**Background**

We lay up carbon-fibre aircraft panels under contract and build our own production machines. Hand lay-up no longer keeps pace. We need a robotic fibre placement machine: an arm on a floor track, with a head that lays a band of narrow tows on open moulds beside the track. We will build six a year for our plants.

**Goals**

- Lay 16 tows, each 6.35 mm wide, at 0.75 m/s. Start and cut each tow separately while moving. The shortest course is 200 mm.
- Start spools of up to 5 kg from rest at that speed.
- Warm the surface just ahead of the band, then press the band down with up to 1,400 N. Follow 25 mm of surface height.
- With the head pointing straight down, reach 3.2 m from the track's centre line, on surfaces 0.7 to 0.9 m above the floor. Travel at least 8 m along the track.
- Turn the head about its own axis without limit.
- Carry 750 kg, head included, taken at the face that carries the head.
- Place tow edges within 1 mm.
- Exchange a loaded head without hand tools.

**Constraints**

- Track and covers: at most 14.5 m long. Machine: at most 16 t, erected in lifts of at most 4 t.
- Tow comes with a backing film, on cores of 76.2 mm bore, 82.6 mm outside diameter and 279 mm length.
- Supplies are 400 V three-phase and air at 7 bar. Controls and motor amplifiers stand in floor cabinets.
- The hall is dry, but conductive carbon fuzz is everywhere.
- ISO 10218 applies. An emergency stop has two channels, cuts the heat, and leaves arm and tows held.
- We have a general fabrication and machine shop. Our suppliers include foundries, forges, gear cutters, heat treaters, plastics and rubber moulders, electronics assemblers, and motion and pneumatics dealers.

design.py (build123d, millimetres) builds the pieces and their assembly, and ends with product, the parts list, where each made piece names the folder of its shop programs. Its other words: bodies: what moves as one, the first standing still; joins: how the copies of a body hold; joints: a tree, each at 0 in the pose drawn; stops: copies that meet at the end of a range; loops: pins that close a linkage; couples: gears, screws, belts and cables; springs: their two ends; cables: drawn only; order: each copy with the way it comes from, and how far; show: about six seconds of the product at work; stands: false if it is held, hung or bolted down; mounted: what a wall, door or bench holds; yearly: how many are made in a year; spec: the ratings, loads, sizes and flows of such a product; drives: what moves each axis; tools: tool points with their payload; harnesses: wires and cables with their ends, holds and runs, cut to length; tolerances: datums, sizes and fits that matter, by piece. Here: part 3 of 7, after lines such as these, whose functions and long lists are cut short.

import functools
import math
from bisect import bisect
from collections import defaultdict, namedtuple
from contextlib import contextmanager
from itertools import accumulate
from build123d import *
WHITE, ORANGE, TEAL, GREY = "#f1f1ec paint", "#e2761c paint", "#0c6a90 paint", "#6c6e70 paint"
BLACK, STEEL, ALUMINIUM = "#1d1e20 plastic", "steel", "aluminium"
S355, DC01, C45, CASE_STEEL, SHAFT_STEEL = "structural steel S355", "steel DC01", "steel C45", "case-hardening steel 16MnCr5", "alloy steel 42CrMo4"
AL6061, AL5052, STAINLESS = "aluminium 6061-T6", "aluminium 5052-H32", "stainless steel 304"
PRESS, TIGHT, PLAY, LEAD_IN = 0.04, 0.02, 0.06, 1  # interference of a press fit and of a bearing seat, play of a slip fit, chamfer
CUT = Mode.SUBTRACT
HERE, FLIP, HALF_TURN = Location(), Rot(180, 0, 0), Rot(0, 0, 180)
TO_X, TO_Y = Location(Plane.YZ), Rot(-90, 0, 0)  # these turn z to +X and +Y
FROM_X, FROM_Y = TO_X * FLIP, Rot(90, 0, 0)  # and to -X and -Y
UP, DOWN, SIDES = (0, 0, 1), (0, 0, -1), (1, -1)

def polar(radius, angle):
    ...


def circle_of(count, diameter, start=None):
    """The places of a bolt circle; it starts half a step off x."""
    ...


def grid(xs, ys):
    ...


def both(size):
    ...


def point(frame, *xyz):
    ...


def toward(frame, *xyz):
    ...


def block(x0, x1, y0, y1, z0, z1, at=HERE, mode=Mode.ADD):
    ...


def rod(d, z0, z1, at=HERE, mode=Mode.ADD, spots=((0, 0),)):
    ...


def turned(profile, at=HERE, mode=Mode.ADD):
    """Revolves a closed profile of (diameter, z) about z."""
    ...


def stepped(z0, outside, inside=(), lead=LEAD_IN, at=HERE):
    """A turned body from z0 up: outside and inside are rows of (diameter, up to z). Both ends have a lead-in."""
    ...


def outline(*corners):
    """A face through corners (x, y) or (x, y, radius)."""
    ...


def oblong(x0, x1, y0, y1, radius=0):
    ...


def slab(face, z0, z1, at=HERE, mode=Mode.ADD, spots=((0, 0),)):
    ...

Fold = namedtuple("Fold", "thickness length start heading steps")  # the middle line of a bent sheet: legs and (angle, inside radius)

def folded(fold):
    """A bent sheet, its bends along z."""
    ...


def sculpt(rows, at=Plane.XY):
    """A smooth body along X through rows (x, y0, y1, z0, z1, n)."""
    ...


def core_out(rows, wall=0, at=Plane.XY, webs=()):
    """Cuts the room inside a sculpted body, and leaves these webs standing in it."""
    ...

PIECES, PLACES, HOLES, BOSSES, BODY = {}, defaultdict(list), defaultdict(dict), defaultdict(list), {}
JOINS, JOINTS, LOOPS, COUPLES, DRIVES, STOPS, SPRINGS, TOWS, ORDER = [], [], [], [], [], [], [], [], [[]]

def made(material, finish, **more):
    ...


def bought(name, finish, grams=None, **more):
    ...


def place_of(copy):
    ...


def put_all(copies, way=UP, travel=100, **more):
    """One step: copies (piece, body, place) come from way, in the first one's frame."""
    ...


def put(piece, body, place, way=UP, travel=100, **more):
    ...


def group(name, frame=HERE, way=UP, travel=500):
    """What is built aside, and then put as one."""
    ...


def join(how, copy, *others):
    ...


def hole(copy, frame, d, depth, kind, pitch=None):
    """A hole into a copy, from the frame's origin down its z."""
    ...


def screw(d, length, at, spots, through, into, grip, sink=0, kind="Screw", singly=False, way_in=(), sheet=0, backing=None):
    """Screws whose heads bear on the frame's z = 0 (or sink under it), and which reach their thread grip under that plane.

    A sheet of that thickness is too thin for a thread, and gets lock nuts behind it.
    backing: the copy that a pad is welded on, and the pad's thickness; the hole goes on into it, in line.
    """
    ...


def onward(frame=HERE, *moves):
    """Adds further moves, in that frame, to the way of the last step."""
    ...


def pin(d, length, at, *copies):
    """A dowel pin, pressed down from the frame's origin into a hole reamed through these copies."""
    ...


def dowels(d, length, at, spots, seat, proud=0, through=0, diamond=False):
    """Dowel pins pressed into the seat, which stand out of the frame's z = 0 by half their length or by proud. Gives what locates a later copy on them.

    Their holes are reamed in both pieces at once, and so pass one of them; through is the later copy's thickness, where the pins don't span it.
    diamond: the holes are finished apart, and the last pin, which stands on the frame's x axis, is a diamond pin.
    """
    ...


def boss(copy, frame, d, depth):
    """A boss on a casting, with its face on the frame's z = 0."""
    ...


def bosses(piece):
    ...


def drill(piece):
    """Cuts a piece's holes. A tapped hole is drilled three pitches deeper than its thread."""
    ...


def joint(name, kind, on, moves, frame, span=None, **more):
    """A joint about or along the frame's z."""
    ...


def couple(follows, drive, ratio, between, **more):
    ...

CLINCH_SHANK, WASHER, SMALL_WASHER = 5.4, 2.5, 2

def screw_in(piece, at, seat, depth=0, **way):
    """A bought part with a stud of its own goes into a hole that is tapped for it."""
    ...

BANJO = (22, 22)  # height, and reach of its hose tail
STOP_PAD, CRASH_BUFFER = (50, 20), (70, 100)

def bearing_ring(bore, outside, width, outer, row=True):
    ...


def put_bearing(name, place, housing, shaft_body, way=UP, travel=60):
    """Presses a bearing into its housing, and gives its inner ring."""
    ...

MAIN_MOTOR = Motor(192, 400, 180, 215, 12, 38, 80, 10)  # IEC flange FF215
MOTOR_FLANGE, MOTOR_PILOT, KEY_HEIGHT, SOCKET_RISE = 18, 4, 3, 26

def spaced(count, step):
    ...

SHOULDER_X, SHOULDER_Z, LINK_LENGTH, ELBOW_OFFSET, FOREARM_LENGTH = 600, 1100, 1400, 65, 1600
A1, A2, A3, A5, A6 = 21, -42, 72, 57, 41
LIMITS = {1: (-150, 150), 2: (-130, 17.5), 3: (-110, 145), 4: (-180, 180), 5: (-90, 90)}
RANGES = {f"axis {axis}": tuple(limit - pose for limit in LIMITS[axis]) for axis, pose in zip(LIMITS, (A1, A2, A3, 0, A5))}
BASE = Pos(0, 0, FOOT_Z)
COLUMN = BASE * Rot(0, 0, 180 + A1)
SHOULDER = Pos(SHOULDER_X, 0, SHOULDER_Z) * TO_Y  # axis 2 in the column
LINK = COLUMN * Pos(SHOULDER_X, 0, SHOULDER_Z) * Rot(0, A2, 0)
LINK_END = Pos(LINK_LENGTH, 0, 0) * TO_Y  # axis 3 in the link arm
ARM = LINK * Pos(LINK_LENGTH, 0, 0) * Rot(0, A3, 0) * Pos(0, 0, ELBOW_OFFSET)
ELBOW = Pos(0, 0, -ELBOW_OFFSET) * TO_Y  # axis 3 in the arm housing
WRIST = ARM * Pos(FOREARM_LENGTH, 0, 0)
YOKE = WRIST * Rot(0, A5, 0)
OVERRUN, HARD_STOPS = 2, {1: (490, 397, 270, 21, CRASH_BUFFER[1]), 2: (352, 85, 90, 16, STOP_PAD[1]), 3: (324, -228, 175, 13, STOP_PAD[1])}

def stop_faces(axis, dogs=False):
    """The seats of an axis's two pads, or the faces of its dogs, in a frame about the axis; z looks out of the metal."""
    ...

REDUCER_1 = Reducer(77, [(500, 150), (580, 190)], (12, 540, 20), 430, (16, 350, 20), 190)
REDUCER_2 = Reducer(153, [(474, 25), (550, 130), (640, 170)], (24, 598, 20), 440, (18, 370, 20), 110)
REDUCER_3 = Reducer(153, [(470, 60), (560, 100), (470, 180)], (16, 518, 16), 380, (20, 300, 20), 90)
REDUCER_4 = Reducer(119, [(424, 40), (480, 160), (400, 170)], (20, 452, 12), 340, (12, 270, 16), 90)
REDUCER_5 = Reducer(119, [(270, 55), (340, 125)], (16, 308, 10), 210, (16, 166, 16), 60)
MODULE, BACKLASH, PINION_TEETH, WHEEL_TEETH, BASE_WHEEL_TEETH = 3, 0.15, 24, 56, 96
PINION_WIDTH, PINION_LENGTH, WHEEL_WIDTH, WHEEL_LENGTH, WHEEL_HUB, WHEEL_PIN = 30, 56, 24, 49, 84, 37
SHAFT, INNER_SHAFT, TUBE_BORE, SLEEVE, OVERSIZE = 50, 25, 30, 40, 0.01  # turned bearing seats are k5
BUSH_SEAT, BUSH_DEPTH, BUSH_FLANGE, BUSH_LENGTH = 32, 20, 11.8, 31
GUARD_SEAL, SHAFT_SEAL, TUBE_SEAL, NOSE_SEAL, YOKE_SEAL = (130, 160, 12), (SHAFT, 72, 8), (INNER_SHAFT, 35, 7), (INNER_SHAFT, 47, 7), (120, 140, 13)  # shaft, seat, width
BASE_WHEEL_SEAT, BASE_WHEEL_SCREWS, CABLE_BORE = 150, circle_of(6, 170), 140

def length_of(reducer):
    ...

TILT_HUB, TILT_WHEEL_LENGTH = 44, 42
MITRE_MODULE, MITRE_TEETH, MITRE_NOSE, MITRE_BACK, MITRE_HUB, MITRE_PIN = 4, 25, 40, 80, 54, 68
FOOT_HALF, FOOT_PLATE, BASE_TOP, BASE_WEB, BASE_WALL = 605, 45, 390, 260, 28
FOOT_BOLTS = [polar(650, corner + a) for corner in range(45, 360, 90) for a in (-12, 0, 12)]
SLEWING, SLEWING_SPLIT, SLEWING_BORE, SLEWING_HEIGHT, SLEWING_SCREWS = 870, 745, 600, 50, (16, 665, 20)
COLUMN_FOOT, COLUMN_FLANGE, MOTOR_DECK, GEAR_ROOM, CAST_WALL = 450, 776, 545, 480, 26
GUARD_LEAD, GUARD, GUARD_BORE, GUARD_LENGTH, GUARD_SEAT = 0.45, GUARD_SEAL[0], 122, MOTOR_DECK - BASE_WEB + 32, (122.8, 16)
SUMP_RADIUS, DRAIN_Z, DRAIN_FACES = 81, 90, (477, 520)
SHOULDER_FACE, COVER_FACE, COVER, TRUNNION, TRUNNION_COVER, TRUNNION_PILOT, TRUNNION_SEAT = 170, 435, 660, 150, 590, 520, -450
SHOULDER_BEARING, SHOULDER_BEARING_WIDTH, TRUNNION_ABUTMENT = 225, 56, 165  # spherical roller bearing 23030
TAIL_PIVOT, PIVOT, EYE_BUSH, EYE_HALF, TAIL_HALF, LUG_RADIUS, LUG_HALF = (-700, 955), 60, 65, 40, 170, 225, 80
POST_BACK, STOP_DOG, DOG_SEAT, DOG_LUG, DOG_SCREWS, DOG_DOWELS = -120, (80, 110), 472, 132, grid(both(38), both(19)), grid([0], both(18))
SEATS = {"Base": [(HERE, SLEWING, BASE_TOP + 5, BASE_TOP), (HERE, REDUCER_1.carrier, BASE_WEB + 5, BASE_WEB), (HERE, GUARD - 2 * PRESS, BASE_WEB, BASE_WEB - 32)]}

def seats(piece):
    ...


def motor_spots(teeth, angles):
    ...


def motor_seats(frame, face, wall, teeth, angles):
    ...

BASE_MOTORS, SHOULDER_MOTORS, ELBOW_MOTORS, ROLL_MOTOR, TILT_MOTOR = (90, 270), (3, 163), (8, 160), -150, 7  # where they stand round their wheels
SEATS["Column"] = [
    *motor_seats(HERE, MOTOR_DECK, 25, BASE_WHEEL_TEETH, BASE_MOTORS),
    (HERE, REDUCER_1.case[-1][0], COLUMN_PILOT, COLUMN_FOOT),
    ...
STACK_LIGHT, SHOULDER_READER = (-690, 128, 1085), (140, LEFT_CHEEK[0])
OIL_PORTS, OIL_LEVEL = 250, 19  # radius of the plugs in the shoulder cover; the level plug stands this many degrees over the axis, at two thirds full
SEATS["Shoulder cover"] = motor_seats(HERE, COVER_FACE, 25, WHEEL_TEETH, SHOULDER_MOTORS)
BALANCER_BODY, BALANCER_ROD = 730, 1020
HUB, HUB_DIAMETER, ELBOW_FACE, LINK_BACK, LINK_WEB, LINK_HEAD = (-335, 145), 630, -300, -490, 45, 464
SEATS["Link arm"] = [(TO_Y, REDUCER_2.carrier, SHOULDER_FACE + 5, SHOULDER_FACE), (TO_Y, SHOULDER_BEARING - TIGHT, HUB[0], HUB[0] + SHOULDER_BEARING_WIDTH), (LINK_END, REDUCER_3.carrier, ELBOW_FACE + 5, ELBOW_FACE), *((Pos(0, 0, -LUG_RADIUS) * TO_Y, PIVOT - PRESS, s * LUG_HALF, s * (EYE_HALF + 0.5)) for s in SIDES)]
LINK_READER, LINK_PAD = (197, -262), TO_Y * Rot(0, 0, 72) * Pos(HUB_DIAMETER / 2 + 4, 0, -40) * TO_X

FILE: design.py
# ---------------------------------------------------------------- Arm housing, forearm and wrist

ARM_BACK, ARM_FRONT, ARM_LEFT, ARM_RIGHT, ARM_WALL, MOTOR_PLATE, ARM_WEB = -313, 450, 250, -200, 20, 20, -225
ARM_ROWS = [(-305, -184, 226, -194, 196, 5), (-190, -190, 236, -285, 208, 3.8), (-40, -192, 240, -352, 220, 3.2), (110, -194, 240, -332, 226, 2.8), (280, -212, 238, -260, 232, 2.3), (410, -233, 233, -235, 233, 2)]
ARM_REAR, PLATE_DOWELS = (-201, 232, -199, 201, 70), grid([21], (-181, 179))  # the rear flange leaves a gasket land of 7 round the pilot of motor 4
ARM_POSTS, ARM_DECK = grid((-170, 220), (-30, 130)), 290
ROLL_FACE, WRIST_FACE, FOREARM_ROOT, WRIST_FLANGE, WRIST_PILOT = ARM_FRONT + 160, 1040, 416, 352, 270
YOKE_HALF, YOKE_DISC, YOKE_GAP, YOKE_FACE, WRIST_HUB, WRIST_LEFT, WRIST_RIGHT = 105, 320, 70, 180, 352, 160, -198
WRIST_BACK, NOSE = WRIST_FACE - FOREARM_LENGTH, 90
WRIST_ROWS = [(-530, -148, 148, -148, 148, 2), (-420, -149, 149, -149, 149, 2.1), (-290, -180, 180, -152, 152, 2.8), (-160, -190, 192, -162, 162, 4), (0, -192, 194, -168, 168, 5)]
ELBOW_SHAFT_LENGTH = ARM_LEFT - 30 - ELBOW_FACE - length_of(REDUCER_3)
WRIST_MOTOR_X = ARM_BACK - MOTOR_PLATE
ROLL_TUBE_X, TILT_SHAFT_X = WRIST_MOTOR_X + MAIN_MOTOR.reach - WHEEL_WIDTH, WRIST_MOTOR_X + 2 * WHEEL_WIDTH - TILT_WHEEL_LENGTH
ROLL_TUBE_LENGTH, TILT_SHAFT_LENGTH = ROLL_FACE - length_of(REDUCER_4) - BUSH_FLANGE - ROLL_TUBE_X, FOREARM_LENGTH - MITRE_NOSE - TILT_SHAFT_X
OIL_WALL, ELBOW_WALL, CROSS_WALL, CARRIER, CARRIER_FLANGE = 14, 122, 245, 180, 12  # the walls that close the gear rooms of elbow and wrist
CARRIER_SCREWS = [polar(CARRIER / 2 + 13, motor + a) for motor in ELBOW_MOTORS for a in both(17)]
SEATS["Arm housing"] = [
    (ELBOW, CARRIER, ELBOW_WALL, ELBOW_WALL + OIL_WALL),
    (TO_X, SHAFT_SEAL[1], ARM_WEB + 16, ARM_WEB + 17 + SHAFT_SEAL[2]),
    *motor_seats(ELBOW, ARM_LEFT, 30, WHEEL_TEETH, ELBOW_MOTORS),
    (ELBOW, 52 - TIGHT, ARM_LEFT - 45, ARM_LEFT - 30),
    (ELBOW, 470, ARM_RIGHT, ARM_RIGHT + 50),
    (TO_X, 80 - TIGHT, ARM_WEB, ARM_WEB + 16),
    (TO_X, 400, ARM_FRONT, ARM_FRONT - 50),
]
GEAR_CASE = (-236, 236, -90, 164, 68)


def pad(size, z0, z1, wall=0):
    """The gear case under the elbow motors, which flares into the housing."""
    x0, x1, y0, y1, radius = size
    return ELBOW * Solid.make_loft([Pos(0, 0, z) * oblong(x0 - g, x1 + g, y0 - g, y1 + g, radius + 2 * g).outer_wire() for z, g in ((z0, 26 - wall), (z1, -wall))], ruled=True)


def oil_walls():
    """One wall across the housing, dished round the elbow reducer, and two that shut off its left flank."""
    with BuildPart() as walls:
        rod(520, ARM_RIGHT - 20, ARM_RIGHT + 96, ELBOW)
        block(ARM_WEB, ARM_FRONT, *both(400), *both(400), mode=CUT)
        block(ARM_WEB, ARM_WEB + OIL_WALL, *both(400), *both(400))
        block(ARM_WEB, CROSS_WALL, ELBOW_WALL, ELBOW_WALL + OIL_WALL, *both(400))
        block(CROSS_WALL, CROSS_WALL + OIL_WALL, ELBOW_WALL, 400, *both(400))
    return walls.part


@made("cast steel", WHITE)
def make_arm_housing():
    walls = oil_walls()
    with BuildPart() as part:
        sculpt(ARM_ROWS)
        add(pad(GEAR_CASE, ARM_LEFT - 160, ARM_LEFT))
        rod(50, 175, ARM_DECK, spots=ARM_POSTS)
        rod(556, ARM_RIGHT, ARM_RIGHT + 110, ELBOW)
        for face in stop_faces(3, dogs=True):
            block(-55, 26, *(toward(face, 0, 1, 0)[2] * y for y in (-7, 110)), -60, 0, ELBOW * face)
        slab(outline((225, 225), (405, 215), (405, 228), (225, 240)), -83, -77)  # rib on the mould's parting
        core_out([(-310, *ARM_ROWS[0][1:]), *ARM_ROWS[1:-1], (415, *ARM_ROWS[-1][1:])], ARM_WALL, webs=[walls])
        slab(oblong(*ARM_REAR), ARM_BACK, ARM_BACK + 28, TO_X)
        slab(oblong(-150, 192, -159, 161, 50), ARM_BACK, ARM_BACK + 28, TO_X, CUT)
        rod(480, ARM_FRONT - 50, ARM_FRONT, TO_X)
        rod(556, ARM_RIGHT, ARM_RIGHT + 50, ELBOW)
        add((pad(GEAR_CASE, ARM_LEFT - 150, ARM_LEFT - 30, ARM_WALL) - walls).solids(), mode=CUT)
        slab(oblong(-218, 218, -72, 146, 50), ARM_LEFT - 30, ARM_LEFT, ELBOW)
        rod(76, ARM_LEFT - 45, ARM_LEFT - 20, ELBOW)
        rod(44, ARM_LEFT - 45, ARM_LEFT - 26, ELBOW, CUT)
        rod(110, ARM_WEB, ARM_WEB + 31, TO_X)
        rod(SHAFT + 8, ARM_WEB, ARM_WEB + 31, TO_X, CUT)
        rod(590, ARM_RIGHT - 60, ARM_RIGHT, ELBOW, CUT)
        rod(482, ARM_RIGHT + 50, ARM_RIGHT + 84, ELBOW, CUT)
        bosses("Arm housing")
        seats("Arm housing")
        drill("Arm housing")
    return part.part


@made(S355, WHITE)
def make_motor_plate():
    """z = 0 is the face of the wrist motors."""
    y0, y1, z0, z1, radius = ARM_REAR
    with BuildPart() as part:
        slab(oblong(y0, y1, -z1, -z0, radius), -MOTOR_PLATE, 0)
        rod(MAIN_MOTOR.pilot, -5, 0, mode=CUT, spots=motor_spots(WHEEL_TEETH, (ROLL_MOTOR, TILT_MOTOR)))
        rod(100, -MOTOR_PLATE, 0, mode=CUT, spots=motor_spots(WHEEL_TEETH, (ROLL_MOTOR, TILT_MOTOR)))
        rod(TILT_HUB + 4, -MOTOR_PLATE, -5, mode=CUT)
        drill("Motor plate")
    return part.part


@made(AL6061, ALUMINIUM)
def make_seal_carrier():
    """Closes the hole that the elbow's wheel goes in by."""
    _, seat, width = SHAFT_SEAL
    with BuildPart() as part:
        stepped(-CARRIER_FLANGE, [(CARRIER + 48, 0), (CARRIER - PLAY, 6)], [(SHAFT + 8, 6 - width), (seat, 6)])
        drill("Seal carrier")
    return part.part


@made(SHAFT_STEEL, STEEL)
def make_elbow_shaft():
    with BuildPart() as part:
        stepped(0, [(SHAFT, ELBOW_SHAFT_LENGTH - 24), (32, ELBOW_SHAFT_LENGTH - 15), (INNER_SHAFT + OVERSIZE, ELBOW_SHAFT_LENGTH)])
        drill("Elbow shaft")
    return part.part


# Each shaft goes through its lip seals behind a tapered fitting sleeve, which covers the pin hole too and comes off at the open gear room.
# Depth and length of the ground 10 degree lead-in that follows it; DIN 3760 asks a deeper one, but the shafts are too long for the lathe
SHAFT_LEAD = (0.48, 2.7)

def led_in(d, length):
    """The outside of a shaft with a lead-in at each end."""
    deep, long = SHAFT_LEAD
    return [(d - 2 * deep, 0), (d, long), (d, length - long), (d - 2 * deep, length)]


@made("hardened shaft steel", STEEL)
def make_roll_tube():
    length = ROLL_TUBE_LENGTH
    with BuildPart() as part:  # hollow precision shaft, ground h6 as sold
        turned([(TUBE_BORE, 0), *led_in(SHAFT, length), (TUBE_BORE, length)])
        for z in (0, length - BUSH_DEPTH):
            rod(BUSH_SEAT, z, z + BUSH_DEPTH, mode=CUT)
        drill("Roll tube")
    return part.part


@made("hardened shaft steel", STEEL)
def make_tilt_shaft():
    with BuildPart() as part:  # precision shaft, ground h6 as sold
        turned([(0, 0), *led_in(INNER_SHAFT, TILT_SHAFT_LENGTH), (0, TILT_SHAFT_LENGTH)])
        drill("Tilt shaft")
    return part.part


@made("phosphor bronze", "bronze")
def make_shaft_bush():
    with BuildPart() as part:  # in the roll tube's front end, against whirl, behind its seal; its bore closes as it is pressed in
        stepped(0, [(44, BUSH_FLANGE), (BUSH_SEAT + 2 * PRESS, BUSH_LENGTH)], [TUBE_SEAL[1:], (INNER_SHAFT + 2 * PRESS + PLAY, BUSH_LENGTH)], 0.5)
    return part.part


@bought("drawn cup needle roller bearing HK2520", STEEL, 33)
def make_needle_bearing():
    with BuildPart() as part:  # beside the tilt wheel
        stepped(0, [(BUSH_SEAT + PRESS, BUSH_DEPTH)], [(INNER_SHAFT + PRESS, BUSH_DEPTH)], 0.5)
    return part.part


FOREARM_COLLAR = 4
SEATS["Forearm"] = [(HERE, REDUCER_4.carrier, -5, 0), (HERE, WRIST_PILOT, WRIST_FACE - ROLL_FACE, WRIST_FACE - ROLL_FACE - 35)]


@made("cast steel", WHITE)
def make_forearm():
    length = WRIST_FACE - ROLL_FACE
    with BuildPart() as part:
        turned([(200, -5), (FOREARM_ROOT + 6, -5), (FOREARM_ROOT + 6, FOREARM_COLLAR), (FOREARM_ROOT, FOREARM_COLLAR), (FOREARM_ROOT, 55), (FOREARM_ROOT - 8, 62), (WRIST_FLANGE - 12, length - 40), (WRIST_FLANGE, length - 30), (WRIST_FLANGE, length), (WRIST_PILOT, length), (WRIST_PILOT, length - 35), (WRIST_FLANGE - 42, length - 62), (FOREARM_ROOT - 44, 60), (FOREARM_ROOT - 84, 38), (200, 38)])
        bosses("Forearm")
        seats("Forearm")
        drill("Forearm")
    return part.part


WRIST_TRUNNION, WRIST_TRUNNION_PILOT = 80, 130
POT, POT_BORE, POT_END, POT_SIDE, POT_SEAT = 132, 110, 76, YOKE_GAP - 2, 10  # the closed case of the mitre gears, between the yoke's cheeks
SEATS["Wrist housing"] = [
    (TO_Y, 270, WRIST_LEFT, YOKE_HALF + 7),
    (TO_Y, WRIST_TRUNNION_PILOT, WRIST_RIGHT, WRIST_RIGHT + 35),
    (TO_Y, YOKE_SEAL[0] - 2 * PRESS, POT_SIDE, POT_SIDE - POT_SEAT),
    (TO_X, POT_BORE, POT_END, POT_END - POT_SEAT),
    (TO_X, 52 - TIGHT, -MITRE_BACK, -MITRE_BACK - 30),
    (TO_X, NOSE_SEAL[1], -MITRE_BACK - 30, -MITRE_BACK - 31 - NOSE_SEAL[2]),
]
YOKE_FLANK = (150, 115)  # half its height on the axis and at its face
YOKE_SLOPE = math.degrees(math.atan2(YOKE_FLANK[0] - YOKE_FLANK[1], YOKE_FACE))
WRIST_PADS = [turn * Rot(0, LIMITS[5][0] - OVERRUN, 0) * Pos(0, 0, YOKE_FLANK[0]) * Rot(0, YOKE_SLOPE, 0) * Pos(148, 0, STOP_PAD[1]) * FLIP for turn in (HERE, FLIP)]
WRIST_READER = (232, YOKE_HALF + 7)


@made("ductile iron", WHITE)
def make_wrist_housing():
    with BuildPart() as part:
        sculpt(WRIST_ROWS)
        rod(WRIST_FLANGE, WRIST_BACK, WRIST_BACK + 40, TO_X)
        rod(WRIST_PILOT - PLAY, WRIST_BACK - 8, WRIST_BACK, TO_X)
        rod(WRIST_HUB, WRIST_RIGHT, WRIST_LEFT, TO_Y)
        slab(oblong(-185, 300, *both(YOKE_HALF + 7), 20), *both(300), mode=CUT)
        rod(344, WRIST_LEFT, 300, TO_Y, CUT)
        rod(290, WRIST_RIGHT + 35, 0, TO_Y, CUT)
        core_out([(WRIST_BACK - 10, -115, 115, -115, 115, 2), (-420, -130, 130, -130, 130, 2.1), (-290, -160, 160, -133, 133, 2.8), (-210, -168, 168, -138, 138, 3.4)])
        turned([(0, -200), (NOSE, -200), (NOSE, -MITRE_BACK - 35), (POT, -MITRE_BACK - 8), (POT, POT_END), (0, POT_END)], TO_X)
        rod(POT + 8, 5, POT_SIDE, TO_Y)
        for seat in WRIST_PADS:
            slab(oblong(-40, 20, -32, 32, 8), -55, 0, seat)
        slab(oblong(-32, 32, -35, 16, 6), 0, 36, reading(TO_Y, 5, *WRIST_READER))
        bosses("Wrist housing")
        turned([(0, -220), (40, -220), (40, -MITRE_BACK), (POT_BORE - 2, -MITRE_BACK), (POT_BORE - 2, POT_END), (0, POT_END)], TO_X, CUT)
        rod(POT_BORE, 20, POT_SIDE, TO_Y, CUT)
        seats("Wrist housing")
        drill("Wrist housing")
    return part.part


YOKE_PILOT, YOKE_SEAT, YOKE_SHOULDER = 100, 316, YOKE_HALF - 16
SEATS["Yoke"] = [(TO_Y, REDUCER_5.carrier, YOKE_HALF + 4, YOKE_HALF), (TO_Y, 125 - TIGHT, -YOKE_HALF, 22 - YOKE_HALF), (TO_X, YOKE_PILOT, YOKE_FACE, YOKE_FACE - 12), (TO_Y, YOKE_SEAL[1], YOKE_HALF, YOKE_HALF - 2 - YOKE_SEAL[2])]


@made("ductile iron", "#77746a paint")
def make_yoke():
    root, tip = YOKE_FLANK
    with BuildPart() as part:
        stepped(-YOKE_HALF, [(YOKE_DISC, YOKE_SHOULDER), (YOKE_SEAT, YOKE_HALF + 4)], lead=0, at=TO_Y)
        slab(outline((0, -root), (YOKE_FACE, -tip), (YOKE_FACE, tip), (0, root)), -YOKE_HALF, YOKE_HALF - 18, TO_Y)
        slab(oblong(-300, YOKE_FACE - 45, -YOKE_GAP, YOKE_GAP, 15), *both(300), mode=CUT)
        rod(116, -YOKE_HALF, 0, TO_Y, CUT)
        rod(YOKE_SEAL[0] + 5, 0, YOKE_HALF, TO_Y, CUT)
        rod(80, 0, YOKE_FACE, TO_X, CUT)
        seats("Yoke")
        drill("Yoke")
    return part.part


@made(AL6061, WHITE)
def make_wrist_cover():
    with BuildPart() as part:
        turned([(220, 0), (340, 0), (340, 19), (334, 22), (276, 22), (268, 27), (200, 27), (180, 34), (0, 34), (0, 16), (220, 16)])
        drill("Wrist cover")
    return part.part


OIL_SLEEVE = (POT_SIDE - POT_SEAT, YOKE_HALF - 1)


@made(SHAFT_STEEL, STEEL)
def make_oil_sleeve():
    with BuildPart() as part:  # joins the mitre gears' case to the tilt reducer, and the yoke's seal runs on it
        stepped(OIL_SLEEVE[0], [(YOKE_SEAL[0], OIL_SLEEVE[1])], [(POT_BORE, OIL_SLEEVE[1])])
    return part.part


@bought("gearbox end cap 110 x 10, rubber-covered steel", "black rubber", 95)
def make_pot_cap():
    with BuildPart() as part:
        stepped(0, [(POT_BORE + 2 * PRESS, POT_SEAT)], [(POT_BORE - 5, POT_SEAT - 2), (0, POT_SEAT)], 0.5)
    return part.part


@made(C45, WHITE)
def make_wrist_trunnion():
    reach = -YOKE_HALF - WRIST_RIGHT
    with BuildPart() as part:
        stepped(-18, [(196, 0), (WRIST_TRUNNION_PILOT - PLAY, 35), (92, reach), (WRIST_TRUNNION + OVERSIZE, reach + 22)])
        drill("Wrist trunnion")
    return part.part


# ---------------------------------------------------------------- Bearings and output scales


@bought("sealed spherical roller bearing 23030-2CS, 150 x 225 x 56", STEEL)
def make_shoulder_bearing_outer():
    return bearing_ring(TRUNNION, SHOULDER_BEARING, SHOULDER_BEARING_WIDTH, True)


@bought("sealed spherical roller bearing 23030-2CS, 150 x 225 x 56", STEEL)
def make_shoulder_bearing_inner():
    return bearing_ring(TRUNNION, SHOULDER_BEARING, SHOULDER_BEARING_WIDTH, False)


@bought("ball bearing 6016 2RS, 80 x 125 x 22", STEEL)
def make_wrist_bearing_outer():
    return bearing_ring(WRIST_TRUNNION, 125, 22, True)


@bought("ball bearing 6016 2RS, 80 x 125 x 22", STEEL)
def make_wrist_bearing_inner():
    return bearing_ring(WRIST_TRUNNION, 125, 22, False)


@bought("ball bearing 6010 2RS, 50 x 80 x 16", STEEL)
def make_tube_bearing_outer():
    return bearing_ring(SHAFT, 80, 16, True)


@bought("ball bearing 6010 2RS, 50 x 80 x 16", STEEL)
def make_tube_bearing_inner():
    return bearing_ring(SHAFT, 80, 16, False)


@bought("BEARING 6205", STEEL)
def make_shaft_bearing_outer():
    return bearing_ring(INNER_SHAFT, 52, 15, True, row=False)


@bought("BEARING 6205", STEEL)
def make_shaft_bearing_inner():
    return bearing_ring(INNER_SHAFT, 52, 15, False, row=False)


READ_HEAD, READ_GAP = (60, 30, 24), 1
SCALES = {1: (SLEWING - PLAY, 882, 43), 2: (480, 556, 40), 3: (560 - PLAY, 572, 42), 4: (FOREARM_ROOT, 484, 22), 5: (YOKE_SEAT, 332, 20), 6: (220, 300, 20)}  # bore, outside, width


def scale_ring(axis):
    inside, outside, width = SCALES[axis]
    with BuildPart() as part:
        stepped(0, [(outside, width)], [(inside - 2 * PRESS, width)], 0.5)
    return part.part


def reading(frame, axis, angle, z):
    """Where a read head stands beside its ring."""
    return frame * Rot(0, 0, angle - 90) * Pos(0, SCALES[axis][1] / 2 + READ_GAP + READ_HEAD[1] / 2, z)


@bought("absolute optical scale ring 882", "#3a3632 paint", 5500)
def make_base_scale():
    return scale_ring(1)


@bought("absolute optical scale ring 556", "#3a3632 paint", 7000)
def make_shoulder_scale():
    return scale_ring(2)


@bought("absolute optical scale ring 572", "#3a3632 paint", 3500)
def make_elbow_scale():
    return scale_ring(3)


@bought("absolute optical scale ring 484", "#3a3632 paint", 3200)
def make_roll_scale():
    return scale_ring(4)


@bought("absolute optical scale ring 332", "#3a3632 paint", 950)
def make_tilt_scale():
    return scale_ring(5)


@bought("absolute optical scale ring 300", "#3a3632 paint", 1900)
def make_head_scale():
    return scale_ring(6)


@bought("absolute optical read head 24 V 2 W", "#22465c plastic", 150)
def make_read_head():
    long, wide, high = READ_HEAD
    with BuildPart() as part:
        slab(oblong(-long / 2, long / 2, -wide / 2, wide / 2, 4), 0, high)
        drill("Read head")
    return part.part


def put_read_head(at, seat):
    screw(5, 30, at * Pos(0, 0, READ_HEAD[2]), grid(both(20), [0]), [put("Read head", BODY[seat], at, travel=60)], seat, READ_HEAD[2], 5.5)


HEAD_BLOCK = 82


@made(AL6061, WHITE)
def make_read_head_block():
    with BuildPart() as part:
        block(*both(30), -18, 17, -HEAD_BLOCK, 0)
        drill("Read head block")
    return part.part


# ---------------------------------------------------------------- Conduit housing over the elbow

BOX_FRONT, BOX_CENTRE, BOX_Y, BOX_RADIUS, BOX_HEIGHT, BOX_FLOOR = 440, -290, 110, 190, 130, 6
BOX_LEG = BOX_FRONT - BOX_CENTRE
BOX_WALL = Fold(3, BOX_HEIGHT, (BOX_FRONT, BOX_RADIUS - 1.5), 180, [BOX_LEG, (180, BOX_RADIUS - 3), BOX_LEG - 240])
BOX_POSTS = grid(spaced(5, 172), both(BOX_RADIUS - 12))
BOX_RIB, BOX_RIBS, BOX_LUG = (5, 12), range(120, 241, 20), 25  # section of the ribs round its end, their angles, and the height of the lugs under the lid
BOX = ARM * Pos(0, BOX_Y, ARM_DECK)
# A collar on the conduit rides on a rail, and a spring round the conduit pushes it back from the guide: 30 N drawn in, 265 N drawn out.
# Its 590 of travel take up the 540 by which axes 4 and 5 change the way to the yoke
CONDUIT, CONDUIT_Y, GUIDE_POCKET, RETURN_COIL, RETURN_TRAVEL = 58.2, 110, 10, (68, 4, 560), (-150, 440)
COLLAR, COLLAR_POCKET, BLOCK_SCREWS, BLOCK_15, BUMPER = (52, 88), 6, grid(both(13), both(13)), (60, 28), (16, 10)  # a size 15 block's length and height
COLLAR_X = BOX_FRONT + GUIDE_POCKET - RETURN_COIL[2] + COLLAR_POCKET - COLLAR[0] / 2
RETURN_STOPS = [x + math.copysign(BLOCK_15[0] + BUMPER[0], x) / 2 for x in RETURN_TRAVEL]


def box_face(more):
    return Face(Wire([Edge.make_three_point_arc((BOX_CENTRE, BOX_RADIUS + more), (BOX_CENTRE - BOX_RADIUS - more, 0), (BOX_CENTRE, -BOX_RADIUS - more)), *Wire.make_polygon([(BOX_CENTRE, -BOX_RADIUS - more), (BOX_FRONT, -BOX_RADIUS - more), (BOX_FRONT, BOX_RADIUS + more), (BOX_CENTRE, BOX_RADIUS + more)], close=False).edges()]))


@made(AL5052, TEAL)
def make_box_floor():
    with BuildPart() as part:
        slab(box_face(5), 0, BOX_FLOOR)
        drill("Box floor")
    return part.part


@made(AL5052, TEAL)
def make_box_wall():
    with BuildPart() as part:
        folded(BOX_WALL)
    return part.part


@made(AL5052, TEAL)
def make_box_lid():
    with BuildPart() as part:
        slab(box_face(5), 0, 3)
        drill("Box lid")
    return part.part


@made(AL6061, TEAL)
def make_box_post():
    with BuildPart() as part:
        rod(16, 0, BOX_HEIGHT)
        drill("Box post")
    return part.part


def box_rib(z0):
    proud, wide = BOX_RIB
    with BuildPart() as part:
        block(0, proud, *both(wide / 2), z0, BOX_HEIGHT)
    return part.part


@made(AL6061, TEAL)
def make_box_rib():
    return box_rib(0)


@made(AL6061, TEAL)
def make_box_lug():
    return box_rib(BOX_HEIGHT - BOX_LUG)


@bought("linear guide rail size 15, 686 long", STEEL, 990)
def make_return_rail():
    with BuildPart() as part:
        slab(slide_rail_face(), RETURN_STOPS[0] - 10, RETURN_STOPS[1] + 10, TO_X)
        drill("Return rail")
    return part.part


def collar_half(name, z0, z1):
    """The conduit runs along x, and the spring stands in the pocket at +x."""
    long, wide = COLLAR
    with BuildPart() as part:
        block(*both(long / 2), *both(wide / 2), z0, z1)
        rod(CONDUIT, *both(long), TO_X, CUT)
        rod(RETURN_COIL[0] + 1.5, long / 2 - COLLAR_POCKET, long, TO_X, CUT)
        drill(name)
    return part.part


CONDUIT_COLLAR = "two-part spring holder for corrugated conduit"


@bought(CONDUIT_COLLAR, BLACK, 90, material="PA6")
def make_conduit_collar():
    return collar_half("Conduit collar", BLOCK_15[1] - BOX_HEIGHT / 2, 0)


@bought(CONDUIT_COLLAR + ", cap", BLACK, 110, material="PA6")
def make_collar_cap():
    return collar_half("Collar cap", 0, COLLAR[1] / 2)


def fit_conduit_return():
    floor, at, centre = "Box floor-1", BOX * Pos(COLLAR_X, CONDUIT_Y, BOX_FLOOR), Pos(0, 0, BOX_HEIGHT / 2)
    with group("return rail", at, travel=200):
        rail = put("Return rail", "arm", at)
        carrier = put("Slide block", "conduit return", at * Rot(0, 0, 90), (0, 1, 0), 300)
    screw(4, 16, at * Pos(0, 0, 15), grid([sum(RETURN_STOPS) / 2 + x for x in spaced(6, 120)], [0]), [rail], floor, 15, 5)
    bumpers = put_all([("Bumper", "arm", at * Pos(x, 0, 15)) for x in RETURN_STOPS])
    for bumper in bumpers:
        screw(4, 35, place_of(bumper) * Pos(0, 0, BUMPER[1]), [(0, 0)], [bumper, rail], floor, 15 + BUMPER[1], kind="Button screw")
    collar, high = put("Conduit collar", "conduit return", at * centre), BOX_HEIGHT / 2 - BLOCK_15[1]
    screw(4, 12, at * centre, BLOCK_SCREWS, [collar], carrier, high, high - 6)
    screw(5, 30, at * centre * Pos(0, 0, COLLAR[1] / 2), grid([-4], both(36)), [cap := put("Collar cap", "conduit return", at * centre)], collar, COLLAR[1] / 2, 26)
    mouth = BOX * Pos(BOX_FRONT, CONDUIT_Y, BOX_FLOOR)
    seat = mouth * centre * Pos(GUIDE_POCKET, 0) * FROM_X
    spring = put("Return spring", "arm", seat, DOWN, 500)
    screw(8, 30, mouth * Pos(0, 0, 12), grid([-55], both(44)), [put("Conduit guide", "arm", mouth, (1, 0, 0))], floor, 12, kind="Button screw", sheet=BOX_FLOOR)
    joint("conduit return", "slide", "arm", "conduit return", at * Pos(0, 0, 10) * TO_X, RETURN_TRAVEL, holds_by="load")  # the conduit's pull holds it against the spring
    SPRINGS.append({"copy": spring, "from": ["arm", list(seat.position)], "to": ["conduit return", point(seat, 0, 0, RETURN_COIL[2])]})
    STOPS.extend({"joint": "conduit return", "at": end, "between": [carrier, bumper]} for end, bumper in zip(RETURN_TRAVEL, bumpers))
    return gripped("collar", cap, at * centre * TO_X)


@made("spring steel", STEEL)
def make_return_spring():
    return coil(*RETURN_COIL)  # the taut conduit inside it keeps it straight


# ---------------------------------------------------------------- Putting the arm together


def put_reducer(name, at, bodies, way=UP, travel=300):
    return put_all([(name + part, body, at) for part, body in zip(("", " output", " input"), bodies)], way, travel)


def put_motor(size, name, face, angle, spin, wheel, teeth, housing, flipped=False, screws_way=(), **way):
    """A motor with its pinion, at that angle round the wheel; face is the motors' plane on the wheel's axis."""
    axis = face * Pos(*motor_spots(teeth, [angle])[0])
    at, meshed = axis * Rot(0, 0, spin), axis * Rot(0, 0, 180 + angle + (180 + angle * teeth) / PINION_TEETH)
    with group(name, at):
        case, rotor = put_all([(size + " motor", BODY[housing], at), (size + " rotor", name, meshed)])
        seat = Pos(0, 0, PINION_LENGTH - MAIN_MOTOR.reach) * FLIP if flipped else Pos(0, 0, -MAIN_MOTOR.reach)
        pinion = join("press", put("Motor pinion", name, meshed * seat, UP if flipped else DOWN), rotor)
    ORDER[-1][-1].update(way)
    screw(12, 35, at * Pos(0, 0, MOTOR_FLANGE), circle_of(4, MAIN_MOTOR.circle), [], housing, MOTOR_FLANGE, singly=True, way_in=screws_way)
    joint(name, "hinge", BODY[housing], name, at)
    couple(name, BODY[wheel], -teeth / PINION_TEETH, [pinion, wheel])  # rotor 5 also turns with axis 4, by the same ratio
    return [case, rotor]


def main_axis(name, on, moves, frame, motor, rated, peak, speed):
    joint(name, "hinge", on, moves, frame, RANGES.get(name))
    DRIVES.append({"joint": name, "by": motor, "rated": rated, "peak": peak, "speed": speed, "brake": True})


def bolt_circle(pattern, length, at, through, into, grip, **more):
    count, circle, thread = pattern
    return screw(thread, length, at, circle_of(count, circle), through, into, grip, **more)


def drain_base(base):
    """A hose leads from the lowest point of axis 1's gear room, beside the cable guard, to a plug in the base's wall"""
    sump, wall, (inside, outside) = BASE * HALF_TURN * Pos(SUMP_RADIUS, 0, BASE_WEB - 32) * FLIP, BASE * Pos(0, 0, DRAIN_Z) * Rot(0, -90, 0), DRAIN_FACES
    inner, outer = wall * Pos(0, 0, inside) * FLIP, wall * Pos(0, 0, outside)
    for seat in (inner, outer):
        boss(base, seat, 44, 20)
    ends = [plug(name, screw_in("Banjo", seat, base, depth), "fitting", (BANJO[1], 0, BANJO[0] / 2), (1, 0, 0)) for name, seat, depth in (("sump", sump, 32), ("wall", inner, 18))]
    screw_in("Oil plug", outer, base, 18)
    lead("Axis 1 drain", Cable("oil hose 12x8, black", 12, []), *ends, BASE, (-280, 0, 205), (-410, 0, 183))


def build_base():
    at, ring, length = COLUMN * Pos(0, 0, BASE_WEB), Pos(0, 0, BASE_TOP), length_of(REDUCER_1)
    with group("base and column", travel=100):
        base = put("Base", "carriage", BASE)
        for face in stop_faces(1):
            screw_in("Crash buffer", BASE * face, base)
        inner, outer = put_all([("Slewing ring inner", "column", BASE * ring), ("Slewing ring outer", "carriage", BASE * ring)])
        bolt_circle((24, 828, 20), 80, BASE * Pos(0, 0, BASE_TOP + SLEWING_HEIGHT), [outer], base, SLEWING_HEIGHT)
        join("press", put("Base scale", "carriage", BASE * Pos(0, 0, BASE_TOP + 35)), outer)
        with group("column", travel=300):
            column = put("Column", "column", COLUMN)
            join("press", put("Guard seal", "column", COLUMN * Pos(0, 0, MOTOR_DECK - 25 + GUARD_SEAL[2]) * FLIP), column)
            screw_in("Vent plug", COLUMN * Pos(-190, 0, MOTOR_DECK - 10), column)
            boss(column, flank := COLUMN * facing((-336, 211, 973), (-0.2, 1, 0.25), (1, 0.2, 0)), 56, 14)
            for seat in (flank, COLUMN * Pos(-616, TAIL_HALF, 973) * TO_Y):  # for a cable bracket
                for y in both(13):
                    hole(column, seat * Pos(0, y), 10, 16, "tap")
            located = dowels(25, 60, (under := COLUMN * HALF_TURN * Pos(0, HARD_STOPS[1][0], DOG_SEAT)) * FLIP, DOG_DOWELS, column, through=STOP_DOG[1])
            dog = located(put("Stop dog", "column", under, DOWN))
            screw(20, 150, under * FLIP * Pos(0, 0, STOP_DOG[1]), DOG_SCREWS, [dog], column, STOP_DOG[1])
            for face in stop_faces(2):
                screw_in("Stop pad", COLUMN * SHOULDER * face, column)
                onward(COLUMN, (0, 0, 900))
            with group("base reducer", at, DOWN, 300):
                case, output, shaft = put_all([("Base reducer", "column", at), ("Base reducer output", "carriage", BASE * Pos(0, 0, BASE_WEB)), ("Base reducer input", "input 1", at)])
                wheel = put("Base wheel", "input 1", at * Pos(0, 0, length + 15))
                screw(8, 40, at * Pos(0, 0, length + 15 + WHEEL_WIDTH), BASE_WHEEL_SCREWS, [wheel], shaft, WHEEL_WIDTH)
            bolt_circle(REDUCER_1.rim, 70, at * Pos(0, 0, length - 40) * FLIP, [case], column, 40)
            put_read_head(reading(COLUMN, 1, 180, 470) * Rot(0, 180, 0), column)
        bolt_circle(SLEWING_SCREWS, 80, BASE * Pos(0, 0, COLUMN_FOOT - SLEWING_HEIGHT) * FLIP, [inner], column, SLEWING_HEIGHT)
        onward(BASE, (0, 0, -BASE_TOP))
        for spot in circle_of(*SLEWING_SCREWS[:2]):
            hole(base, BASE * Pos(*spot, BASE_WEB - 32) * FLIP, 36, 40, "through")  # for screw and driver
        bolt_circle(REDUCER_1.face, 60, BASE * Pos(0, 0, BASE_WEB - 32) * FLIP, [base], output, 32)
        guard = join("press", put("Cable guard", "carriage", BASE * Pos(0, 0, BASE_WEB - 32), DOWN, 600), base)
        for end in (FLIP, Pos(0, 0, GUARD_LENGTH)):
            join("press", put("Cable bush", "carriage", place_of(guard) * end, travel=900), guard)
        drain_base(base)
    screw(24, 80, BASE * Pos(0, 0, FOOT_PLATE), FOOT_BOLTS, [base], "Carriage top-1", FOOT_PLATE, kind="Bolt", singly=True)
    for spot in circle_of(2, 1300, 51):  # they keep the arm's zero on the carriage
        pin(20, 80, BASE * Pos(*spot, FOOT_PLATE - 2), base, "Carriage top-1")
    joint("input 1", "hinge", "column", "input 1", at * Pos(0, 0, 100))
    couple("input 1", "axis 1", REDUCER_1.ratio, [shaft, output], unit=True)
    for n, angle, spin, aside in zip("ab", BASE_MOTORS, (-90, 180), (-130, 60)):
        path = [list(Vector(point(COLUMN, *move)) - COLUMN.position) for move in ((0, 0, 81), (130, aside, 0), (0, 0, 1000))]
        motor = put_motor("Main", "rotor 1" + n, COLUMN * Pos(0, 0, MOTOR_DECK), angle, spin, wheel, BASE_WHEEL_TEETH, column, screws_way=(COLUMN, (0, 0, 390), (130, aside, 0), (0, 0, 700)), path=path)
    main_axis("axis 1", "carriage", "column", BASE * Pos(0, 0, BASE_TOP + 30), motor, 25000, 70000, 58)  # what the motors could reach; a safety-rated limit holds it to 19, for the crash buffers
    screw(6, 20, COLUMN * Pos(*STACK_LIGHT) * Pos(0, 0, 8), grid(both(33), [0]), [put("Stack light", "column", COLUMN * Pos(*STACK_LIGHT))], column, 8)


def build_shoulder():
    column, axis, length = "Column-1", COLUMN * SHOULDER, length_of(REDUCER_2)
    at = axis * Pos(0, 0, SHOULDER_FACE)
    put_read_head(reading(axis, 2, *SHOULDER_READER) * Rot(0, 180, 0), column)
    with group("link arm", LINK, (1, 0, 0), 900):
        link = put("Link arm", "link arm", LINK)
        join("press", put("Shoulder scale", "link arm", LINK * TO_Y * Pos(0, 0, HUB[1])), link)
        for spot in grid(both(52), both(37)):
            hole(link, LINK * LINK_PAD * Pos(*spot), 16, 22, "tap")
        for face in stop_faces(3):
            screw_in("Stop pad", LINK * LINK_END * face, link)
        put_read_head(reading(LINK * LINK_END, 3, *LINK_READER), link)
        inner = put_bearing("Shoulder bearing", LINK * TO_Y * Pos(0, 0, HUB[0]), link, "column", DOWN)
        root = tie("link root", link, LINK * facing((450, -296, 0), (0, 1, 0), (1, 0, 0)) * Rot(0, 10, 0), 48, 22, way_in=(LINK, (0, 600, 0)))
        while_open(last_put(), root)
    case, output, shaft = put_all([("Shoulder reducer", "column", at), ("Shoulder reducer output", "link arm", LINK * TO_Y * Pos(0, 0, SHOULDER_FACE)), ("Shoulder reducer input", "input 2", at)], travel=300)
    bolt_circle(REDUCER_2.face, 200, place_of(output) * Pos(0, 0, length - 1), [output], link, length - 1)
    wheel = join("press", put("Input wheel", "input 2", at * Pos(0, 0, length + 15)), shaft)
    pin_twice(wheel, WHEEL_PIN, wheel, shaft)
    cover = put("Shoulder cover", "column", axis, travel=150)
    bolt_circle(REDUCER_2.rim, 170, axis * Pos(0, 0, COVER_FACE) * Rot(0, 0, 180 / REDUCER_2.rim[0]), [cover, case], column, COVER_FACE - SHOULDER_FACE - 130)
    screw(10, 16, axis * Pos(0, 0, COVER_FACE), [polar(160, a - 97) for a in spaced(5, 14)], [], cover, 0, kind="Button screw")  # they blank the holes for a cable bracket
    for piece, angle in (("Vent plug", 270), ("Oil plug", 180 + OIL_LEVEL), ("Oil plug", 90)):  # filler, level and drain
        screw_in(piece, axis * Pos(*polar(OIL_PORTS, angle), COVER_FACE), cover, 25)
    joint("input 2", "hinge", "column", "input 2", at * Pos(0, 0, 90))
    couple("input 2", "axis 2", -REDUCER_2.ratio, [shaft, output], unit=True)
    for n, angle, spin in zip("ab", SHOULDER_MOTORS, (0, 180)):
        motor = put_motor("Main", "rotor 2" + n, axis * Pos(0, 0, COVER_FACE), angle, angle + spin, wheel, WHEEL_TEETH, cover)
    main_axis("axis 2", "column", "link arm", at * Pos(0, 0, 90), motor, 29000, 90000, 50)

    tail, lug = COLUMN * Pos(TAIL_PIVOT[0], 0, TAIL_PIVOT[1]) * TO_Y, LINK * Pos(0, 0, -LUG_RADIUS) * TO_Y
    reach = (tail.inverse() * lug).position
    tail *= Rot(0, 0, math.degrees(math.atan2(reach.Y, reach.X)))
    with group("counterbalance", tail, (-0.16, -1, 0), 280):
        for eye in put_all([("Balancer", "balancer", tail), ("Balancer rod", "balancer rod", tail * Pos(reach.length, 0))]):
            join("press", put("Eye bush", BODY[eye], place_of(eye)), eye)
    onward(tail, (-1700, 0, 0))
    tail_pin = join("press", put("Tail pin", "column", tail * FLIP * Pos(0, 0, 25 - TAIL_HALF), DOWN, 2 * TAIL_HALF), column)
    lug_pin = join("press", put("Lug pin", "link arm", lug * Pos(0, 0, -LUG_HALF), DOWN, 600), link)
    for copy in (tail_pin, lug_pin):
        hole(copy, place_of(copy) * FLIP, 20, 35, "tap")  # for a puller
    seat = axis * Pos(0, 0, TRUNNION_SEAT) * FLIP
    trunnion = join("press", put("Trunnion cover", "column", seat, travel=200), inner)
    bolt_circle((6, 556, 12), 40, seat * Pos(0, 0, 30), [trunnion], column, 30, sink=13)
    joint("balancer", "hinge", "column", "balancer", tail)
    joint("balancer rod", "slide", "balancer", "balancer rod", tail * TO_X * Pos(0, 0, BALANCER_BODY - 25), (1210 - reach.length, 1540 - reach.length))
    LOOPS.append({"between": ["balancer rod", "link arm"], "at": list(lug.position), "axis": toward(lug, *UP)})
    return root


def pin_twice(copy, z, *copies, deep=False):
    """Two short pins through a hub, from opposite sides."""
    for turn in (HERE, HALF_TURN):
        pin(12, 24, place_of(copy) * Pos(0, 0, z) * turn * TO_X * Pos(0, 0, WHEEL_HUB / 2 - 1), *copies)
        if deep:
            onward(place_of(copy) * turn, (55, 0, 0), (0, 0, -200))

def build_arm():
    axis, back = ARM * ELBOW, ARM * Pos(WRIST_MOTOR_X, 0, 0) * FROM_X
    at = axis * Pos(0, 0, ELBOW_FACE)
    with group("arm", axis, UP, 1200):
        housing = put("Arm housing", "arm", ARM)
        boss(housing, filler := ARM * facing((-100, 178, 193), (0, 0.6, 0.8), (1, 0, 0)), 36, 15)
        screw_in("Oil plug", filler, housing, 32)
        inner = put_bearing("Shaft bearing", axis * Pos(0, 0, ARM_LEFT - 45), housing, "input 3", DOWN, 500)
        with group("elbow reducer", at, DOWN, 600):
            case, elbow, sleeve = put_all([("Elbow reducer", "arm", at), ("Elbow reducer output", "link arm", LINK * LINK_END * Pos(0, 0, ELBOW_FACE)), ("Elbow reducer input", "input 3", at)])
            shaft = put("Elbow shaft", "input 3", at * Pos(0, 0, length_of(REDUCER_3)))
            pin_twice(shaft, SLEEVE / 2, sleeve, shaft)
            with group("seal carrier", axis, travel=120):
                carrier = put("Seal carrier", "arm", axis * Pos(0, 0, ELBOW_WALL))
                join("press", put("Shaft seal", "arm", place_of(carrier) * Pos(0, 0, 6 - SHAFT_SEAL[2])), carrier)
            wheel = join("press", put("Input wheel", "input 3", axis * Pos(0, 0, ARM_LEFT - MAIN_MOTOR.reach + WHEEL_WIDTH) * FLIP, DOWN), shaft)
            pin_twice(wheel, WHEEL_PIN, wheel, shaft)
        join("press", shaft, inner)
        bolt_circle(REDUCER_3.rim, 70, at * Pos(0, 0, 60) * FLIP, [case], housing, 40)
        screw(8, 25, axis * Pos(0, 0, ELBOW_WALL + OIL_WALL), CARRIER_SCREWS, [housing], carrier, OIL_WALL, way_in=(axis, (0, 0, 120)))  # through the motors' seats
        join("press", put("Elbow scale", "arm", at * Pos(0, 0, 42), DOWN), case)
        joint("input 3", "hinge", "arm", "input 3", at * Pos(0, 0, 90))
        couple("input 3", "axis 3", REDUCER_3.ratio, [sleeve, elbow], unit=True)
        for n, angle, spin in zip("ab", ELBOW_MOTORS, (180, 0)):
            motor = put_motor("Main", "rotor 3" + n, axis * Pos(0, 0, ARM_LEFT), angle, angle + spin, wheel, WHEEL_TEETH, housing)
        main_axis("axis 3", "link arm", "arm", at * Pos(0, 0, 90), motor, 29000, 60000, 50)

        at, length = ARM * Pos(ROLL_FACE, 0, 0) * FROM_X, length_of(REDUCER_4)
        join("press", put("Shaft seal", "arm", ARM * Pos(ARM_WEB + 17 + SHAFT_SEAL[2], 0, 0) * FROM_X, travel=150), housing)
        inner = put_bearing("Tube bearing", ARM * Pos(ARM_WEB, 0, 0) * TO_X, housing, "input 4", DOWN, 150)
        with group("forearm", at, DOWN, 800):
            case, output, sleeve = put_reducer("Roll reducer", at, ("arm", "forearm", "input 4"))
            forearm = put("Forearm", "forearm", at * FLIP)
            bolt_circle(REDUCER_4.face, 200, at * Pos(0, 0, length - 1), [output], forearm, length - 1)
            with group("roll tube", at, travel=100):
                tube = put("Roll tube", "input 4", at * Pos(0, 0, length + BUSH_FLANGE))
                bush = join("press", put("Shaft bush", "input 4", at * Pos(0, 0, length), DOWN), tube)
                join("press", put("Tube seal", "input 4", place_of(bush), DOWN), bush)
                join("press", put("Needle bearing", "input 4", ARM * Pos(ROLL_TUBE_X, 0, 0) * TO_X, DOWN), tube)
            pin_twice(tube, 15, sleeve, tube)
        join("press", tube, inner)  # a sliding fit with retaining compound
        bolt_circle(REDUCER_4.rim, 140, at * Pos(0, 0, 40) * FLIP, [case], housing, 120)
        join("press", put("Roll scale", "forearm", at * FLIP * Pos(0, 0, FOREARM_COLLAR), travel=500), forearm)
        reader = reading(ARM * TO_X, 4, 90, ROLL_FACE + 2)
        screw(6, 40, reader * TO_Y * Pos(0, 0, 17), grid([0], (52, 72)), [bracket := put("Read head block", "arm", reader, (0, 1, 0))], case, 35, 7)
        put_read_head(reader, bracket)
        roll_wheel = join("press", put("Input wheel", "input 4", ARM * Pos(ROLL_TUBE_X, 0, 0) * TO_X * Rot(0, 0, 90), DOWN), tube)
        pin_twice(roll_wheel, WHEEL_PIN, roll_wheel, tube, deep=True)
        joint("input 4", "hinge", "arm", "input 4", at * Pos(0, 0, 90))
        couple("input 4", "axis 4", REDUCER_4.ratio, [sleeve, output], unit=True)

        tilt, length = WRIST * TO_Y * Pos(0, 0, YOKE_HALF), length_of(REDUCER_5)
        with group("wrist", WRIST, (1, 0, 0), 1500):
            wrist = put("Wrist housing", "forearm", WRIST)
            put_read_head(reading(WRIST * TO_Y, 5, *WRIST_READER) * Rot(0, 180, 0), wrist)
            for seat in WRIST_PADS:
                screw_in("Stop pad", WRIST * seat, wrist)
            boss(wrist, filler := WRIST * Pos(0, -25, POT / 2 + 1), 36, 20)
            screw_in("Oil plug", filler, wrist, 24)
            join("press", put("Nose seal", "forearm", WRIST * TO_X * Pos(0, 0, -MITRE_BACK - 31 - NOSE_SEAL[2]), UP, 350), wrist)
            inners = [put_bearing("Shaft bearing", WRIST * TO_X * Pos(0, 0, -MITRE_BACK - depth), wrist, "shaft 5", UP, 350) for depth in (30, 15)]
            with group("tilt shaft", WRIST, (1, 0, 0), TILT_SHAFT_LENGTH + 300):
                shaft = put("Tilt shaft", "shaft 5", ARM * Pos(TILT_SHAFT_X, 0, 0) * TO_X)
                first = join("press", put("Mitre gear", "shaft 5", WRIST * FROM_X * Rot(0, 0, 180 / MITRE_TEETH), DOWN), shaft)
                pin(8, 50, place_of(first) * Pos(0, 0, MITRE_PIN) * TO_X * Pos(0, 0, 25), first, shaft)
            join("press", shaft, *inners)  # a sliding fit with retaining compound
            join("press", put("Pot cap", "forearm", WRIST * TO_X * Pos(0, 0, POT_END - POT_SEAT), UP, 150), wrist)
            with group("yoke", YOKE, (1, 0, 0), 400):
                yoke = put("Yoke", "yoke", YOKE)
                join("press", put("Tilt scale", "yoke", YOKE * TO_Y * Pos(0, 0, YOKE_SHOULDER)), yoke)
                join("press", put("Yoke seal", "yoke", YOKE * TO_Y * Pos(0, 0, YOKE_HALF - 2 - YOKE_SEAL[2])), yoke)
                inner = put_bearing("Wrist bearing", YOKE * TO_Y * Pos(0, 0, -YOKE_HALF), yoke, "forearm", DOWN)
            seat = WRIST * TO_Y * Pos(0, 0, WRIST_RIGHT)
            trunnion = join("press", put("Wrist trunnion", "forearm", seat, DOWN, 150), inner)
            bolt_circle((6, 166, 10), 35, seat * FLIP * Pos(0, 0, 18), [trunnion], wrist, 18)
            join("press", put("Oil sleeve", "forearm", WRIST * TO_Y, travel=150), wrist)
            flange = REDUCER_5.case[0][1]
            located = dowels(12, 40, tilt * Pos(0, 0, flange), circle_of(4, REDUCER_5.rim[1], 0), wrist, through=length_of(REDUCER_5) - flange)  # reamed through the reducer's flange; with the screws' friction, they hold over twice the peak torque
            with group("tilt reducer", tilt, UP, 250):
                case, output, crank_shaft = put_all([("Tilt reducer", "forearm", tilt), ("Tilt reducer output", "yoke", YOKE * TO_Y * Pos(0, 0, YOKE_HALF)), ("Tilt reducer input", "input 5", tilt)])
                second = join("press", put("Mitre gear", "input 5", WRIST * TO_Y * HALF_TURN, DOWN), crank_shaft)
                pin(8, 50, place_of(second) * Pos(0, 0, MITRE_PIN) * TO_X * Pos(0, 0, 25), second, crank_shaft)
            bolt_circle(REDUCER_5.face, 150, place_of(output) * Pos(0, 0, length - 1), [output], yoke, length - 1)
            cover, rim = put("Wrist cover", "forearm", tilt * Pos(0, 0, length)), circle_of(*REDUCER_5.rim[:2])
            for washer in put_all([("Small washer", "forearm", tilt * Pos(*spot, length + 10)) for spot in rim]):
                hole(cover, place_of(washer) * Pos(0, 0, 12), 22, 12, "flat")
            bolt_circle(REDUCER_5.rim, 100, tilt * Pos(0, 0, length + 10 + SMALL_WASHER), [cover, located(case)], wrist, length - flange + 10 + SMALL_WASHER)
        bolt_circle((16, 324, 12), 60, WRIST * TO_X * Pos(0, 0, WRIST_BACK + 40), [wrist], forearm, 40, singly=True)
        tilt_wheel = join("press", put("Tilt wheel", "shaft 5", back * Pos(0, 0, -2 * WHEEL_WIDTH)), shaft)
        pin(8, 40, place_of(tilt_wheel) * Pos(0, 0, (WHEEL_WIDTH + TILT_WHEEL_LENGTH) / 2) * TO_X * Pos(0, 0, 20), tilt_wheel, shaft)
        joint("input 5", "hinge", "forearm", "input 5", tilt * Pos(0, 0, 40))
        joint("shaft 5", "hinge", "forearm", "shaft 5", WRIST * FROM_X * Pos(0, 0, MITRE_BACK + 15))
        couple("input 5", "axis 5", -REDUCER_5.ratio, [crank_shaft, output], unit=True)
        couple("shaft 5", "input 5", -1, [first, second])

        located = dowels(10, 32, back * Pos(0, 0, -MOTOR_PLATE), PLATE_DOWELS, housing, MOTOR_PLATE - 3)  # they set the centres of both spur pairs
        plate = located(put("Motor plate", "arm", back))
        screw(10, 30, back, [(-170, 40), (212, -110), *grid((-170, 212), [120]), *grid((-90, 132), (-181, 179))], [plate], housing, MOTOR_PLATE, 11)
        for spot in ((90, -135), (-60, 135)):  # filler and drain
            screw_in("Oil plug", back * Pos(*spot), plate, MOTOR_PLATE)
        motor = put_motor("Wrist", "rotor 4", back, ROLL_MOTOR, 180, roll_wheel, WHEEL_TEETH, plate)
        main_axis("axis 4", "arm", "forearm", at * Pos(0, 0, 90) * FLIP, motor, 8000, 24000, 60)
        motor = put_motor("Wrist", "rotor 5", back, TILT_MOTOR, 180, tilt_wheel, WHEEL_TEETH, plate, flipped=True)
        main_axis("axis 5", "forearm", "yoke", tilt * Pos(0, 0, 40), motor, 5500, 12200, 60)  # the amplifier limits the motor to what the reducer bears
        DRIVES[-1]["with"] = "axis 4"
    end = LINK * LINK_END
    bolt_circle(REDUCER_3.face, 80, end * Pos(0, 0, ELBOW_FACE - LINK_WEB) * FLIP, ["Link arm-1"], elbow, LINK_WEB)
    lid = end * Pos(0, 0, LINK_BACK) * FLIP
    covers = [put("Link cover", "link arm", lid), put("Link cover frame", "link arm", lid * Pos(0, 0, 3))]
    bolt_circle((6, 422, 6), 20, lid * Pos(0, 0, 8), covers, "Link arm-1", 8, kind="Button screw")
    rear = tie("arm rear", housing, ARM * facing((-255, 10, 206), UP, (0, 1, 0)), 39, 15)
    while_open(last_put(), rear)

    posts = BOX * Pos((BOX_FRONT + BOX_CENTRE) / 2, 0, BOX_FLOOR)
    with group("conduit housing", BOX):
        floor = put("Box floor", "arm", BOX)
        for spot in BOX_POSTS:
            join("weld", put("Box post", "arm", posts * Pos(*spot)), floor)
        wall = join("weld", put("Box wall", "arm", BOX * Pos(0, 0, BOX_FLOOR), travel=200), floor)
        ribs = [("Box rib", "arm", BOX * Pos(BOX_CENTRE, 0, BOX_FLOOR) * Rot(0, 0, angle) * Pos(BOX_RADIUS, 0)) for angle in BOX_RIBS]
        for rib in put_all(ribs + [("Box lug", "arm", posts * Pos(x, BOX_RADIUS) * Rot(0, 0, 90)) for x, y in BOX_POSTS if y > 0], travel=200):
            join("weld", rib, wall)
    screw(10, 25, ARM * Pos(0, 0, ARM_DECK + BOX_FLOOR), ARM_POSTS, [floor], housing, BOX_FLOOR)
    return rear


def close_box():
    lid = put("Box lid", "arm", BOX * Pos(0, 0, BOX_FLOOR + BOX_HEIGHT))
    for k, post in enumerate(PLACES["Box post"]):
        screw(8, 16, post * Pos(0, 0, BOX_HEIGHT + 3), [(0, 0)], [lid], f"Box post-{k + 1}", 3)


# ---------------------------------------------------------------- Endless axis 6: z runs from the wrist centre to the roller, x to the arm's left

SIX = YOKE * TO_X
TOOL = SIX * Rot(0, 0, -90 - A6)  # x along the roller, y the way it lays
ADAPTER, ADAPTER_WEB, SIX_PLATE_Z, SIX_PLATE, BELT_COVER_Z, SPROCKET_END, MASTER_Z, CHANGER_FACE = 300, 16, 245, 30, 393, 400, 440, 502
SIX_RADIUS, NOSE_RADIUS, BELT_CENTRES, BELT_PITCH, BELT_WIDTH, BELT_Z = 240, 135, 401.2, 14, 37, 311.5  # belt 14M-1400-37
BIG_TEETH, SMALL_TEETH, SPROCKET_WIDTH, SIX_RATIO = 56, 28, 40, 25
GROOVE_DEPTH, GROOVE_ROOT, GROOVE_LIP, GROOVE_FLARE = 6.3, 5, 1.4, 8  # ISO 13050 H14M, for a tooth 6 high; the root has the cutter's radius, 0.2 more
PLATE_TOP, RING_SEAT, RING_RELIEF = SIX_PLATE_Z + SIX_PLATE, 3, (236, 5)
ROLLER_RING, RING_Z, RING_INNER, RING_OUTER = (160, 295, 35), PLATE_TOP - RING_SEAT, (12, 184, 10), (12, 270, 10)  # crossed roller ring RU228
SPROCKET_Z, UNION, UNION_FLANGE, AIR_Z, SLIP_RING, SIGNAL_RING = RING_Z + ROLLER_RING[2], 135, 20, 330, 100, 38
UNION_AIR, SPROCKET_AIR, CHANGER, CHANGER_SCREWS = 57, 76, 260, (8, 230, 12)
CHANGER_PILOT, CHANGER_DOWELS, LEAD_SLOT = (125, 5), circle_of(2, CHANGER_SCREWS[1], 0), (18, 28)
CONE_BORE, LEAD_RADIUS, LEAD_Z = 70, 24, MASTER_Z - 12  # the slip rings' flying leads leave their end faces, pass the cone's bore as it goes on, and are then laid in its slot
ADAPTER_BORE, ADAPTER_PORTS, MAINS_Z, DATA_Z, READER_HOLE = 70, (-60, 0, 60), 217, 208, (150, 140)  # air, mains and data enter the adapter by seals of their own
BELT_COVER_LEAN = math.degrees(math.asin((SIX_RADIUS - NOSE_RADIUS) / BELT_CENTRES))
BELT_COVER_FLAT = BELT_CENTRES * math.cos(math.radians(BELT_COVER_LEAN))
BELT_COVER_SHEET, BELT_COVER_HALF, LID_BOSS = 2, BELT_COVER_FLAT / 2 - 0.5, 10
BELT_COVER_START = (Rot(0, 0, BELT_COVER_LEAN) * Pos(-BELT_COVER_FLAT / 2 - 0.5, SIX_RADIUS + BELT_COVER_SHEET / 2)).position
